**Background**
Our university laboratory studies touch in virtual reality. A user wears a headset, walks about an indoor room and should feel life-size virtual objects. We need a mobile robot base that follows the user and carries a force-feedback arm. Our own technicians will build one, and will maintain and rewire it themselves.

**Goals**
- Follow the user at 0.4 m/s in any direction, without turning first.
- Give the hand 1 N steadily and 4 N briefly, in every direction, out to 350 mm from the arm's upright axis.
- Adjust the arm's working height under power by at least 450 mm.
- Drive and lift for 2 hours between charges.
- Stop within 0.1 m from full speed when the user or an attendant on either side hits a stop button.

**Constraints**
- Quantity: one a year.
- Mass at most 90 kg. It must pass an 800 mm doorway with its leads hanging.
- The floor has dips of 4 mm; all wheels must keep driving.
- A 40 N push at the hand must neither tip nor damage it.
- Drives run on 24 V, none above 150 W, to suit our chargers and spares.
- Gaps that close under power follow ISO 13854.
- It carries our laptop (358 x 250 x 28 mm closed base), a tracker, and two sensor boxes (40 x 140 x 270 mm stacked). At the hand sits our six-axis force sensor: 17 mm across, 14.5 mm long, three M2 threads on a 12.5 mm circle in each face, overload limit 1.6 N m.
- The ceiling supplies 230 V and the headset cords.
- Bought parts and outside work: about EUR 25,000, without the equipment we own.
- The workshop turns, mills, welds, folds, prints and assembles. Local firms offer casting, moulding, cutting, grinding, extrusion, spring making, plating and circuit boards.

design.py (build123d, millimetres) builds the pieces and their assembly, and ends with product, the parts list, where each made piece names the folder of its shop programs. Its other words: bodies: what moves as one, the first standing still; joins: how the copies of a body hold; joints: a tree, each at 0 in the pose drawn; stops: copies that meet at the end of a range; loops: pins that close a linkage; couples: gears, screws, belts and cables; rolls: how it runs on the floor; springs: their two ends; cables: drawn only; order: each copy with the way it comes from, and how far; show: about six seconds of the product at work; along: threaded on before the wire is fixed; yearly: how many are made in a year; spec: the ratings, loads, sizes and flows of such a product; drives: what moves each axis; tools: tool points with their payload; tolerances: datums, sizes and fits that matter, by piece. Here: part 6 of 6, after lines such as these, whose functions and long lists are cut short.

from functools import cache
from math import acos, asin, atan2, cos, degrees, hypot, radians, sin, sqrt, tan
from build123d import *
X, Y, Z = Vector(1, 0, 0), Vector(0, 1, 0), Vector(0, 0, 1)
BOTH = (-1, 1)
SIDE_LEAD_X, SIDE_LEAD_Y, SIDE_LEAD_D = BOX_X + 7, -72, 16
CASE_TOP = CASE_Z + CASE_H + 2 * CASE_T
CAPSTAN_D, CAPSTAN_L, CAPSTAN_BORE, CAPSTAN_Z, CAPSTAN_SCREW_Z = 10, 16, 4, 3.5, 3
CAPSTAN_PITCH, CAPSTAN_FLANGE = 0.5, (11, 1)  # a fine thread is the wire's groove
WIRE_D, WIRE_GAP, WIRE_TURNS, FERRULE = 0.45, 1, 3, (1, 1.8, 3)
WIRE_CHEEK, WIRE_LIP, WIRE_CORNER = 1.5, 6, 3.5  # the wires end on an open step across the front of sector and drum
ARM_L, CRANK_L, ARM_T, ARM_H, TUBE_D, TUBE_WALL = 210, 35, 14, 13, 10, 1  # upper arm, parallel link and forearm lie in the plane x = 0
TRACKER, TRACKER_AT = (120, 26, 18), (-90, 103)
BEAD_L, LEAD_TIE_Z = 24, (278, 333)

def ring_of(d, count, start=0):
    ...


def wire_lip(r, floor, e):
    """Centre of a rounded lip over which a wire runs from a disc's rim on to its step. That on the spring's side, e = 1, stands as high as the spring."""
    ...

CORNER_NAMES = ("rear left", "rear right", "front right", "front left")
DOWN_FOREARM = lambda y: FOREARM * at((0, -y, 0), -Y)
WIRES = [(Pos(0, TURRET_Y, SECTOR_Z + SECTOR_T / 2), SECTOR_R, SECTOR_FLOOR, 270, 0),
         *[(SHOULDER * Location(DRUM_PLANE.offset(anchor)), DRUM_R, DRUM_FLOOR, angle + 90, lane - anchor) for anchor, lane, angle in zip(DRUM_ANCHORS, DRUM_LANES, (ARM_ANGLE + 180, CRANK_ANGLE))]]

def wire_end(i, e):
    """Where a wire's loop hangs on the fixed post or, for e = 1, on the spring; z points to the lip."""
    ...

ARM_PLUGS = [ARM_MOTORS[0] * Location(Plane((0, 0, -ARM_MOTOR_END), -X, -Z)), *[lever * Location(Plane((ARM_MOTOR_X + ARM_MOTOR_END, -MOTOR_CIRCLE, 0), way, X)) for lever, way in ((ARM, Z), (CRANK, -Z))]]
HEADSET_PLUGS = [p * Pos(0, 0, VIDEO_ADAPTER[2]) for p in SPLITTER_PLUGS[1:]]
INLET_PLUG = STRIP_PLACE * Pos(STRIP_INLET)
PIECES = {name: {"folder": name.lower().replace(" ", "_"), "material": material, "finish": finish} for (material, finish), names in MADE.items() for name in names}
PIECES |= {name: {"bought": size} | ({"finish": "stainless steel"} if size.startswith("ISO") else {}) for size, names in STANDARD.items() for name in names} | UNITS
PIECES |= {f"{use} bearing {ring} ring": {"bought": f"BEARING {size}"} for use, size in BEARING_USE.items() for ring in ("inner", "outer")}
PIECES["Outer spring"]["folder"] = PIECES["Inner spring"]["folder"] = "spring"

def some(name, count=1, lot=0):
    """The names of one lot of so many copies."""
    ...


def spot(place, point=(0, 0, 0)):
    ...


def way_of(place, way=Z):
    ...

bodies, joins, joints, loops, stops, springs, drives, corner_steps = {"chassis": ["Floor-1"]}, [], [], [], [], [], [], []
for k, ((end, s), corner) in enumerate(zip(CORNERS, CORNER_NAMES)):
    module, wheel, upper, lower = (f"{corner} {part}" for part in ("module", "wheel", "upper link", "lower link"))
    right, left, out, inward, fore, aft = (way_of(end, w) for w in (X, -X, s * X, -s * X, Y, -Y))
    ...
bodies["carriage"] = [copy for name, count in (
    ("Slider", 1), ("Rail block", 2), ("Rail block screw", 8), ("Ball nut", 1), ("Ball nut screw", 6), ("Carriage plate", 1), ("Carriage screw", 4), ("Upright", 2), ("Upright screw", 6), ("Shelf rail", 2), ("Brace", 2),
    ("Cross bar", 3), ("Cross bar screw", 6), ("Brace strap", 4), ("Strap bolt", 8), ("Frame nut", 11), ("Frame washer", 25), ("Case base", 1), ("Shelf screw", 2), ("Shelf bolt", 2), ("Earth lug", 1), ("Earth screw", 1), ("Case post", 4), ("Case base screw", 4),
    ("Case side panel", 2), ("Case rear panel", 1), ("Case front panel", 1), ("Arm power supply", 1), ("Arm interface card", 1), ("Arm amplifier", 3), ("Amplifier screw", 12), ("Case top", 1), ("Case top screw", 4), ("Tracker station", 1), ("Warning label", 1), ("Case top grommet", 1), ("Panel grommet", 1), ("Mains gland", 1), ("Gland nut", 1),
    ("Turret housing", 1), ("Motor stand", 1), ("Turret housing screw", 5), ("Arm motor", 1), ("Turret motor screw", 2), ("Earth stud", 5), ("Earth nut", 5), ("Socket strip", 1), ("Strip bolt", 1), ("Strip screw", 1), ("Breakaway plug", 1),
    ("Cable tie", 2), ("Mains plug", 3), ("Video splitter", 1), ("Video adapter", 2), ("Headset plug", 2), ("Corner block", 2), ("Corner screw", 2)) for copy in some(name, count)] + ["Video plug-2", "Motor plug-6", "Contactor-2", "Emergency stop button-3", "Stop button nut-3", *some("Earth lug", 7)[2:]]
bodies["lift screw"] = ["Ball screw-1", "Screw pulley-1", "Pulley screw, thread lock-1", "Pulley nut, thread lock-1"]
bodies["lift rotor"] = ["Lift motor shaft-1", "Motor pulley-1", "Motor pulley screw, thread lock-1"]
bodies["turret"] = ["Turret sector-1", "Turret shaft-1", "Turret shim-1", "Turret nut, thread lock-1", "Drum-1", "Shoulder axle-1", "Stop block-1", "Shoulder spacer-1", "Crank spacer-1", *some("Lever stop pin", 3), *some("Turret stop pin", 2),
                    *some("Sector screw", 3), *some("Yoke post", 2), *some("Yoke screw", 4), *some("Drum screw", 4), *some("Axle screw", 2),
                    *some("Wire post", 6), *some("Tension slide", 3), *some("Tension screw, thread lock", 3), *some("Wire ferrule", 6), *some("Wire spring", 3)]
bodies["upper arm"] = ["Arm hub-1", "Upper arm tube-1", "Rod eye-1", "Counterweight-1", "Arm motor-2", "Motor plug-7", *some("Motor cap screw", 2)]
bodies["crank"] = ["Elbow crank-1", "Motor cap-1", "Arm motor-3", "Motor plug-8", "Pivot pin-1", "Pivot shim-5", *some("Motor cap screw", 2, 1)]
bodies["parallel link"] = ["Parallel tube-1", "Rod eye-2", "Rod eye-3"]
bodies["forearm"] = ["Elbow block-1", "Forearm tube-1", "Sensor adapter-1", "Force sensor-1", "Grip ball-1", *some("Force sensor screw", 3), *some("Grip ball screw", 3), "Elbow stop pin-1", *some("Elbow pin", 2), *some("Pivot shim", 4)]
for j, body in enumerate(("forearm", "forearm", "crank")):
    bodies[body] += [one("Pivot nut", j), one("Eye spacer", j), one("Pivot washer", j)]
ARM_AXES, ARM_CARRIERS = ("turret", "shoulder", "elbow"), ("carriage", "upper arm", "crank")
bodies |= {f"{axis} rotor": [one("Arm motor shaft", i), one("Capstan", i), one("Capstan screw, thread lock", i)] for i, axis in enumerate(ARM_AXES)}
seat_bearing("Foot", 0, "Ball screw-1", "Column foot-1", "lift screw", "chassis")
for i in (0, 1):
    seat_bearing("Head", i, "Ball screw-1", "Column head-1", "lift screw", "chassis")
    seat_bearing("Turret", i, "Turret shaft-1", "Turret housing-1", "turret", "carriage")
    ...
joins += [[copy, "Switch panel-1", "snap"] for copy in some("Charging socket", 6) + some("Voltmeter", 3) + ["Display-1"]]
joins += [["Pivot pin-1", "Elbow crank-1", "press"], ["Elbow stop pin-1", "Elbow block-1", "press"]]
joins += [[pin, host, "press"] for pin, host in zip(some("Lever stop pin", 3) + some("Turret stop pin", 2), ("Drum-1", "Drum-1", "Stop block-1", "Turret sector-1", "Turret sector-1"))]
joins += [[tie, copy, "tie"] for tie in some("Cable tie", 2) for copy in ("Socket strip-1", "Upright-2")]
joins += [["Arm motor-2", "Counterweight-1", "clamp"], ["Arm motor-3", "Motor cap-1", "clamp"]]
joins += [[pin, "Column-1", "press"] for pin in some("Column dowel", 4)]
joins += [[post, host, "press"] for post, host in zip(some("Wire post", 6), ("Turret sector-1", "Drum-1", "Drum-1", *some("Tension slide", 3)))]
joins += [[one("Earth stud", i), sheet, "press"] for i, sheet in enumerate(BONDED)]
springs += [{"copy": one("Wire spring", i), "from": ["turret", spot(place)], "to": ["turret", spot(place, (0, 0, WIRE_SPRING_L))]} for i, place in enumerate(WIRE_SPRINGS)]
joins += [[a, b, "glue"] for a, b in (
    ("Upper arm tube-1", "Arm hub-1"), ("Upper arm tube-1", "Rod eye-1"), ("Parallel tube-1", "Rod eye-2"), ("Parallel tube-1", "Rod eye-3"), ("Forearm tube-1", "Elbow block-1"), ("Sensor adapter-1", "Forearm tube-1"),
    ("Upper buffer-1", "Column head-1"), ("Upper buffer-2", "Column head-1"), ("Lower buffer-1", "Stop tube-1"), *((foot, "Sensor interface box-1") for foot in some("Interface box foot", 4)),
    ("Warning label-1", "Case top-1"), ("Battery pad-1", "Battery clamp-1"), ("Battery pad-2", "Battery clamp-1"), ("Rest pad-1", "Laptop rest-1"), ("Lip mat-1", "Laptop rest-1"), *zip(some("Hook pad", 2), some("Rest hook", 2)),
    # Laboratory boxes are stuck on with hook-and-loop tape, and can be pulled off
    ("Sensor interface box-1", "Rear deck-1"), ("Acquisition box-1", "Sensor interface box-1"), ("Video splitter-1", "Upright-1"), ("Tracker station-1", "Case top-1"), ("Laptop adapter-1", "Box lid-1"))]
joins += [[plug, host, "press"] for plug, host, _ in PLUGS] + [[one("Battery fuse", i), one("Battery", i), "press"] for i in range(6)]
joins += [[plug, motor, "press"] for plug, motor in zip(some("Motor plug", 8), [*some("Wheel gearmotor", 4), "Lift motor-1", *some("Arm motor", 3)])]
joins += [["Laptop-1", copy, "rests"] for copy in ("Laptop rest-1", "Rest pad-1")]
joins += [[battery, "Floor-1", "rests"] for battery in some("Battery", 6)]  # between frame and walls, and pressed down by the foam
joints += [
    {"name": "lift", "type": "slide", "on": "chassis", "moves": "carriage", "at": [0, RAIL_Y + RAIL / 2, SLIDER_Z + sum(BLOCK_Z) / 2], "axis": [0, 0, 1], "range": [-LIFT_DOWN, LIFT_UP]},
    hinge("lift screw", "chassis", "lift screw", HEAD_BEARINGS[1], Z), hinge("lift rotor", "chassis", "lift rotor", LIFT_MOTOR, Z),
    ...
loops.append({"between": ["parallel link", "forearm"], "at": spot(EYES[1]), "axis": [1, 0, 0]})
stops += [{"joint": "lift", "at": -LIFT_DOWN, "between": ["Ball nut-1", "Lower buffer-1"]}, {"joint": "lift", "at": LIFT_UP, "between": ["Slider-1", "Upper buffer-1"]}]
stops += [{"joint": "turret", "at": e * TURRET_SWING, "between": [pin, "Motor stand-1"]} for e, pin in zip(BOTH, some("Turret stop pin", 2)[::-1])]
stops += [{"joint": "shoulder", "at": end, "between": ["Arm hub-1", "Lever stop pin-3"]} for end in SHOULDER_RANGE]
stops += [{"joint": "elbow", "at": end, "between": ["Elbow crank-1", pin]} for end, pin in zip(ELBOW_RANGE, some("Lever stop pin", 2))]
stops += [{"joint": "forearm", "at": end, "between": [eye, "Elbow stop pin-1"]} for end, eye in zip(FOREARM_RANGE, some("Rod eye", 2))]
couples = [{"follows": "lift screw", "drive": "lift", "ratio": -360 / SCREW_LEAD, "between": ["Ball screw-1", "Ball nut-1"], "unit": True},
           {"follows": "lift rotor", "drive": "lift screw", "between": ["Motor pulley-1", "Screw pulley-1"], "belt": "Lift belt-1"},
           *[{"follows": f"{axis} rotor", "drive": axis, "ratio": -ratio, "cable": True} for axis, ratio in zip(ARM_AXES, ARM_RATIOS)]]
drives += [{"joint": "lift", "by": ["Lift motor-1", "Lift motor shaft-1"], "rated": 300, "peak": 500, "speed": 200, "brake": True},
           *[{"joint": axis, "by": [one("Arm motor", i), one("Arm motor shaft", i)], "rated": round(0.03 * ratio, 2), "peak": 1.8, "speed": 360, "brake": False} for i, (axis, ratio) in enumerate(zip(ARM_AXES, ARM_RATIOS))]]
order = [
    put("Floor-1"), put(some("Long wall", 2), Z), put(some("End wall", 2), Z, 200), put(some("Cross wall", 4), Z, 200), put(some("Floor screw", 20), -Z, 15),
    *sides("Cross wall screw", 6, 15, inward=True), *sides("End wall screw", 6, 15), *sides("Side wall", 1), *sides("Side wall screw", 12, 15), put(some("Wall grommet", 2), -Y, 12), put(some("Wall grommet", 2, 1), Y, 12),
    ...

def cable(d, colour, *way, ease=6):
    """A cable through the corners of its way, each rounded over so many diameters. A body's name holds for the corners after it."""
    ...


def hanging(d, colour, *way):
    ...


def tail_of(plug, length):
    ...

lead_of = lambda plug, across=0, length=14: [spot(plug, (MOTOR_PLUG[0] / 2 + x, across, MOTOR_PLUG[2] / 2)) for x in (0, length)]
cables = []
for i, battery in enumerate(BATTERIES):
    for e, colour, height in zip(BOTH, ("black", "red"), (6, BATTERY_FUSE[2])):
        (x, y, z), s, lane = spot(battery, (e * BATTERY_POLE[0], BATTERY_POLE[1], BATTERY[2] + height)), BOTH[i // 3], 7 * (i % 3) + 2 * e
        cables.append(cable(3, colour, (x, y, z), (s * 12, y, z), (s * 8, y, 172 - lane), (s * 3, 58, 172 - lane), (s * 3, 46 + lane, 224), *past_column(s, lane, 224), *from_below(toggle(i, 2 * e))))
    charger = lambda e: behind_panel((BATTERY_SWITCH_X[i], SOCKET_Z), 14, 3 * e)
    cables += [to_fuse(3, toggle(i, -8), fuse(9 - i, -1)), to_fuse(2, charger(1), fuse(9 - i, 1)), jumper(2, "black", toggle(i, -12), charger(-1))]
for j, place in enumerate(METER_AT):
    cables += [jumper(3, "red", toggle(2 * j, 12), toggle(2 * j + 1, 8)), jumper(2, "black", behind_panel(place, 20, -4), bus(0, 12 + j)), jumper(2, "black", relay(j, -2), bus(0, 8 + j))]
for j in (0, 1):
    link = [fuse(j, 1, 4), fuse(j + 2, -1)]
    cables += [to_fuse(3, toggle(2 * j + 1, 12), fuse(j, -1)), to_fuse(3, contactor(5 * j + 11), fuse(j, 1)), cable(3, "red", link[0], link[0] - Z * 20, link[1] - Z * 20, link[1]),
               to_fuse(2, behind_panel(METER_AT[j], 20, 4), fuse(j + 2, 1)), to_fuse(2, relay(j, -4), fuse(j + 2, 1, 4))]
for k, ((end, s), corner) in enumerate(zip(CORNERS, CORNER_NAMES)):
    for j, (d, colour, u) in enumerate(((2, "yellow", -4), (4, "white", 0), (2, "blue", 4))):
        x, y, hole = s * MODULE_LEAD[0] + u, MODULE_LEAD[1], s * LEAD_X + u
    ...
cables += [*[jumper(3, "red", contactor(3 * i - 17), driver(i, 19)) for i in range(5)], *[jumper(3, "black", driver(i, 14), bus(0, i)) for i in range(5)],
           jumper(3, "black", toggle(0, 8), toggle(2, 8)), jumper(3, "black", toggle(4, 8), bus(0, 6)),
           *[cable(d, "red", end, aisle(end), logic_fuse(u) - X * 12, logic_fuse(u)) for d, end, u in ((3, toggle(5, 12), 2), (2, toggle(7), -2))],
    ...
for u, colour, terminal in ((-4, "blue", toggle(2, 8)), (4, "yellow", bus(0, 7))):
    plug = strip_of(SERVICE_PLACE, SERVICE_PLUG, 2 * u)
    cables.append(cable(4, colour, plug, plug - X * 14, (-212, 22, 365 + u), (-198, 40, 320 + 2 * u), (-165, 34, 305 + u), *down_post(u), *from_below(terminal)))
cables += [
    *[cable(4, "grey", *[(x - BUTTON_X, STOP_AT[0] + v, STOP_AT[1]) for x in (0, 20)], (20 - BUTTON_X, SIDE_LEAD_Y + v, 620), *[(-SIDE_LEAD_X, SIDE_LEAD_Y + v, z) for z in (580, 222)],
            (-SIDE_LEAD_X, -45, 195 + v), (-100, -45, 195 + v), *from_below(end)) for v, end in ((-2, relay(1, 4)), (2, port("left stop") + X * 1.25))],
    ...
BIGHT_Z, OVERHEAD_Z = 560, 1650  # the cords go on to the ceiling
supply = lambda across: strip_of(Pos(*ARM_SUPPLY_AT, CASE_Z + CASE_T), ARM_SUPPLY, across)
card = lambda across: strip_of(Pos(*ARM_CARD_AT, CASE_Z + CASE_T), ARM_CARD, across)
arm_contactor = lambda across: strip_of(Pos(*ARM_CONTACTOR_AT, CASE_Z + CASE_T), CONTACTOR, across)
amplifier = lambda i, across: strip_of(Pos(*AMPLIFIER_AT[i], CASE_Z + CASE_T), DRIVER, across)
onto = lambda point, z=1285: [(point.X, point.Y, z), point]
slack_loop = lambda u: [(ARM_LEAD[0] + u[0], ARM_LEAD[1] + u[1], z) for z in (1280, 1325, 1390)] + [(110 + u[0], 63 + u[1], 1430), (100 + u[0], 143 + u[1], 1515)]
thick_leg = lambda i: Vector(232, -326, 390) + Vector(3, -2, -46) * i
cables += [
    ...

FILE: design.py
    *[hanging(6, "white", "carriage", *tail_of(plug, 36), (100, 90, 1025 + 15 * i), (160, 90, 1020 + 15 * i), (160, 39, 1005 + 8 * i), *[(132 - 8 * i, 39, z) for z in (1015, 1075, OVERHEAD_Z)]) for i, plug in enumerate(HEADSET_PLUGS[::-1])],
    cable(7, "black", "carriage", tail_of(INLET_PLUG, 36)[0], (*spot(INLET_PLUG)[:2], OVERHEAD_Z)),
    cable(4, "grey", "carriage", (*TRACKER_AT, CASE_TOP + TRACKER[2]), (*TRACKER_AT, 1380), (102, 41, 1440), (102, 41, OVERHEAD_Z)),
    *[cable(3, colour, "carriage", *onto(supply(4 * e), 1280)[::-1], *onto(arm_contactor(12 + 3 * e), 1280)) for e, colour in zip(BOTH, ("black", "red"))],
    *[cable(2.5, colour, "carriage", *onto(arm_contactor(2.5 * i + 4 * e - 13), 1280)[::-1], *onto(amplifier(i, 16 + 2 * e), 1280)) for i in range(3) for e, colour in zip(BOTH, ("black", "red"))],
    *[cable(3, "grey", "carriage", *onto(amplifier(i, -8), 1255)[::-1], *onto(amplifier(i + 1, -15), 1255)) for i in range(2)],
    *[cable(4, "grey", "carriage", *onto(card(8 * i - 14), 1260)[::-1], *onto(amplifier(i, -19), 1260)) for i in range(3)],
    cable(4, "grey", "carriage", *onto(amplifier(0, 0), 1270)[::-1], *lead_of(ARM_PLUGS[0])[::-1]),
    *[hanging(3.5, "grey", "carriage", *onto(amplifier(i, 0), 1270)[::-1], *slack_loop((-3, 6 * i - 9)), ARM_CARRIERS[i], *lead_of(ARM_PLUGS[i], 0, 12)[::-1]) for i in (1, 2)],
]
cables += [cable(11.5, "#f2cf1d", thick_leg(0.8), thick_leg(2.2)),
           *[cable(1.5, "white", *[(x - SIDE_LEAD_X, SIDE_LEAD_Y + y, z) for x, y in ring_of(11, 6) + ring_of(11, 1)]) for z in LEAD_TIE_Z]]


def drive_wire(i, e):
    """Half a wire: from its loop over the step's lip, along the rim and on to the capstan. The place where it leaves the rim goes with the motor."""
    disc, r, floor, contact, aside = WIRES[i]
    lip, end, lane = wire_lip(r, floor, e), wire_end(i, e), aside + e * WIRE_TURNS * CAPSTAN_PITCH / 2
    start = 270 + e * (90 + degrees(atan2(lip.Y, e * lip.X)))
    step = [["turret", spot(end, (0, 0, z)), way_of(end)] for z in (0, FERRULE[2] + 1)] + [["turret", spot(disc, lip + (0, WIRE_LIP + WIRE_D / 2)), way_of(disc, e * X)]]
    round_of = lambda body, place, radius, z: [body, spot(place, (radius, 0, z)), way_of(place, -e * Y)]
    rim = [round_of("turret" if j < 8 else ARM_CARRIERS[i], disc * Rot(0, 0, start + (contact + 5 * e - start) * j / 8), r + WIRE_D / 2, lane * j / 8) for j in range(9)]
    capstan = disc * Rot(0, 0, contact) * Pos(r + WIRE_GAP + CAPSTAN_D / 2, 0, 0)
    wound = [round_of(f"{ARM_AXES[i]} rotor", capstan * Rot(0, 0, 90 * e * j), -(CAPSTAN_D + WIRE_D) / 2, lane - e * j * CAPSTAN_PITCH / 4) for j in range(2 * WIRE_TURNS + 1)]
    return {"d": WIRE_D, "finish": "stainless steel", "through": step + rim + wound}


# Each axis has one wire, with three turns in its capstan's groove. One crimped loop hangs on an open post, the other on a spring that is hooked on the tension slide's post.
# The screw lets the slide out by 7 or draws it in by 6, and is turned until the spring is 32 long: 43 N, of which the peak torque needs 34 N.
cables += [drive_wire(i, e) for i in range(3) for e in BOTH]
WHEEL_JOINTS = [f"{corner} wheel" for corner in CORNER_NAMES]
product = {
    "name": "Mobile haptic interface robot: Mecanum base with lift and force-feedback arm",
    "yearly": 1,
    "pieces": PIECES, "bodies": bodies, "joins": joins, "joints": joints, "loops": loops, "stops": stops, "couples": couples, "springs": springs, "drives": drives, "cables": cables, "order": order,
    "rolls": {"along": [0, 1, 0], "wheels": [[wheel, *some("Half roller", 12, k)] for k, wheel in enumerate(WHEEL_JOINTS)]},
    "tools": [{"on": "Grip ball-1", "at": spot(DOWN_FOREARM(ARM_L)), "payload_kg": 0.14}],
    "tolerances": {"together": [["Left hub", "Wheel shaft"], ["Right hub", "Wheel shaft"]]},
    "show": [
        {"move": {"roll": 300, "lift": -300}, "seconds": 1.8},
        {"move": {"turret": 45, "shoulder": -35, "elbow": 25}, "seconds": 1.2},
        {"move": {"lift": 80, "turret": -45, "shoulder": 15, "elbow": 45}, "seconds": 2},
        {"move": {"roll": 0, "lift": 0, "turret": 0, "shoulder": 0, "elbow": 0}, "seconds": 1.5},
    ],
    "spec": {"grams": 77000, "volts": 24, "watts": 150, "run_hours": 2, "use": "indoor laboratory"},
}
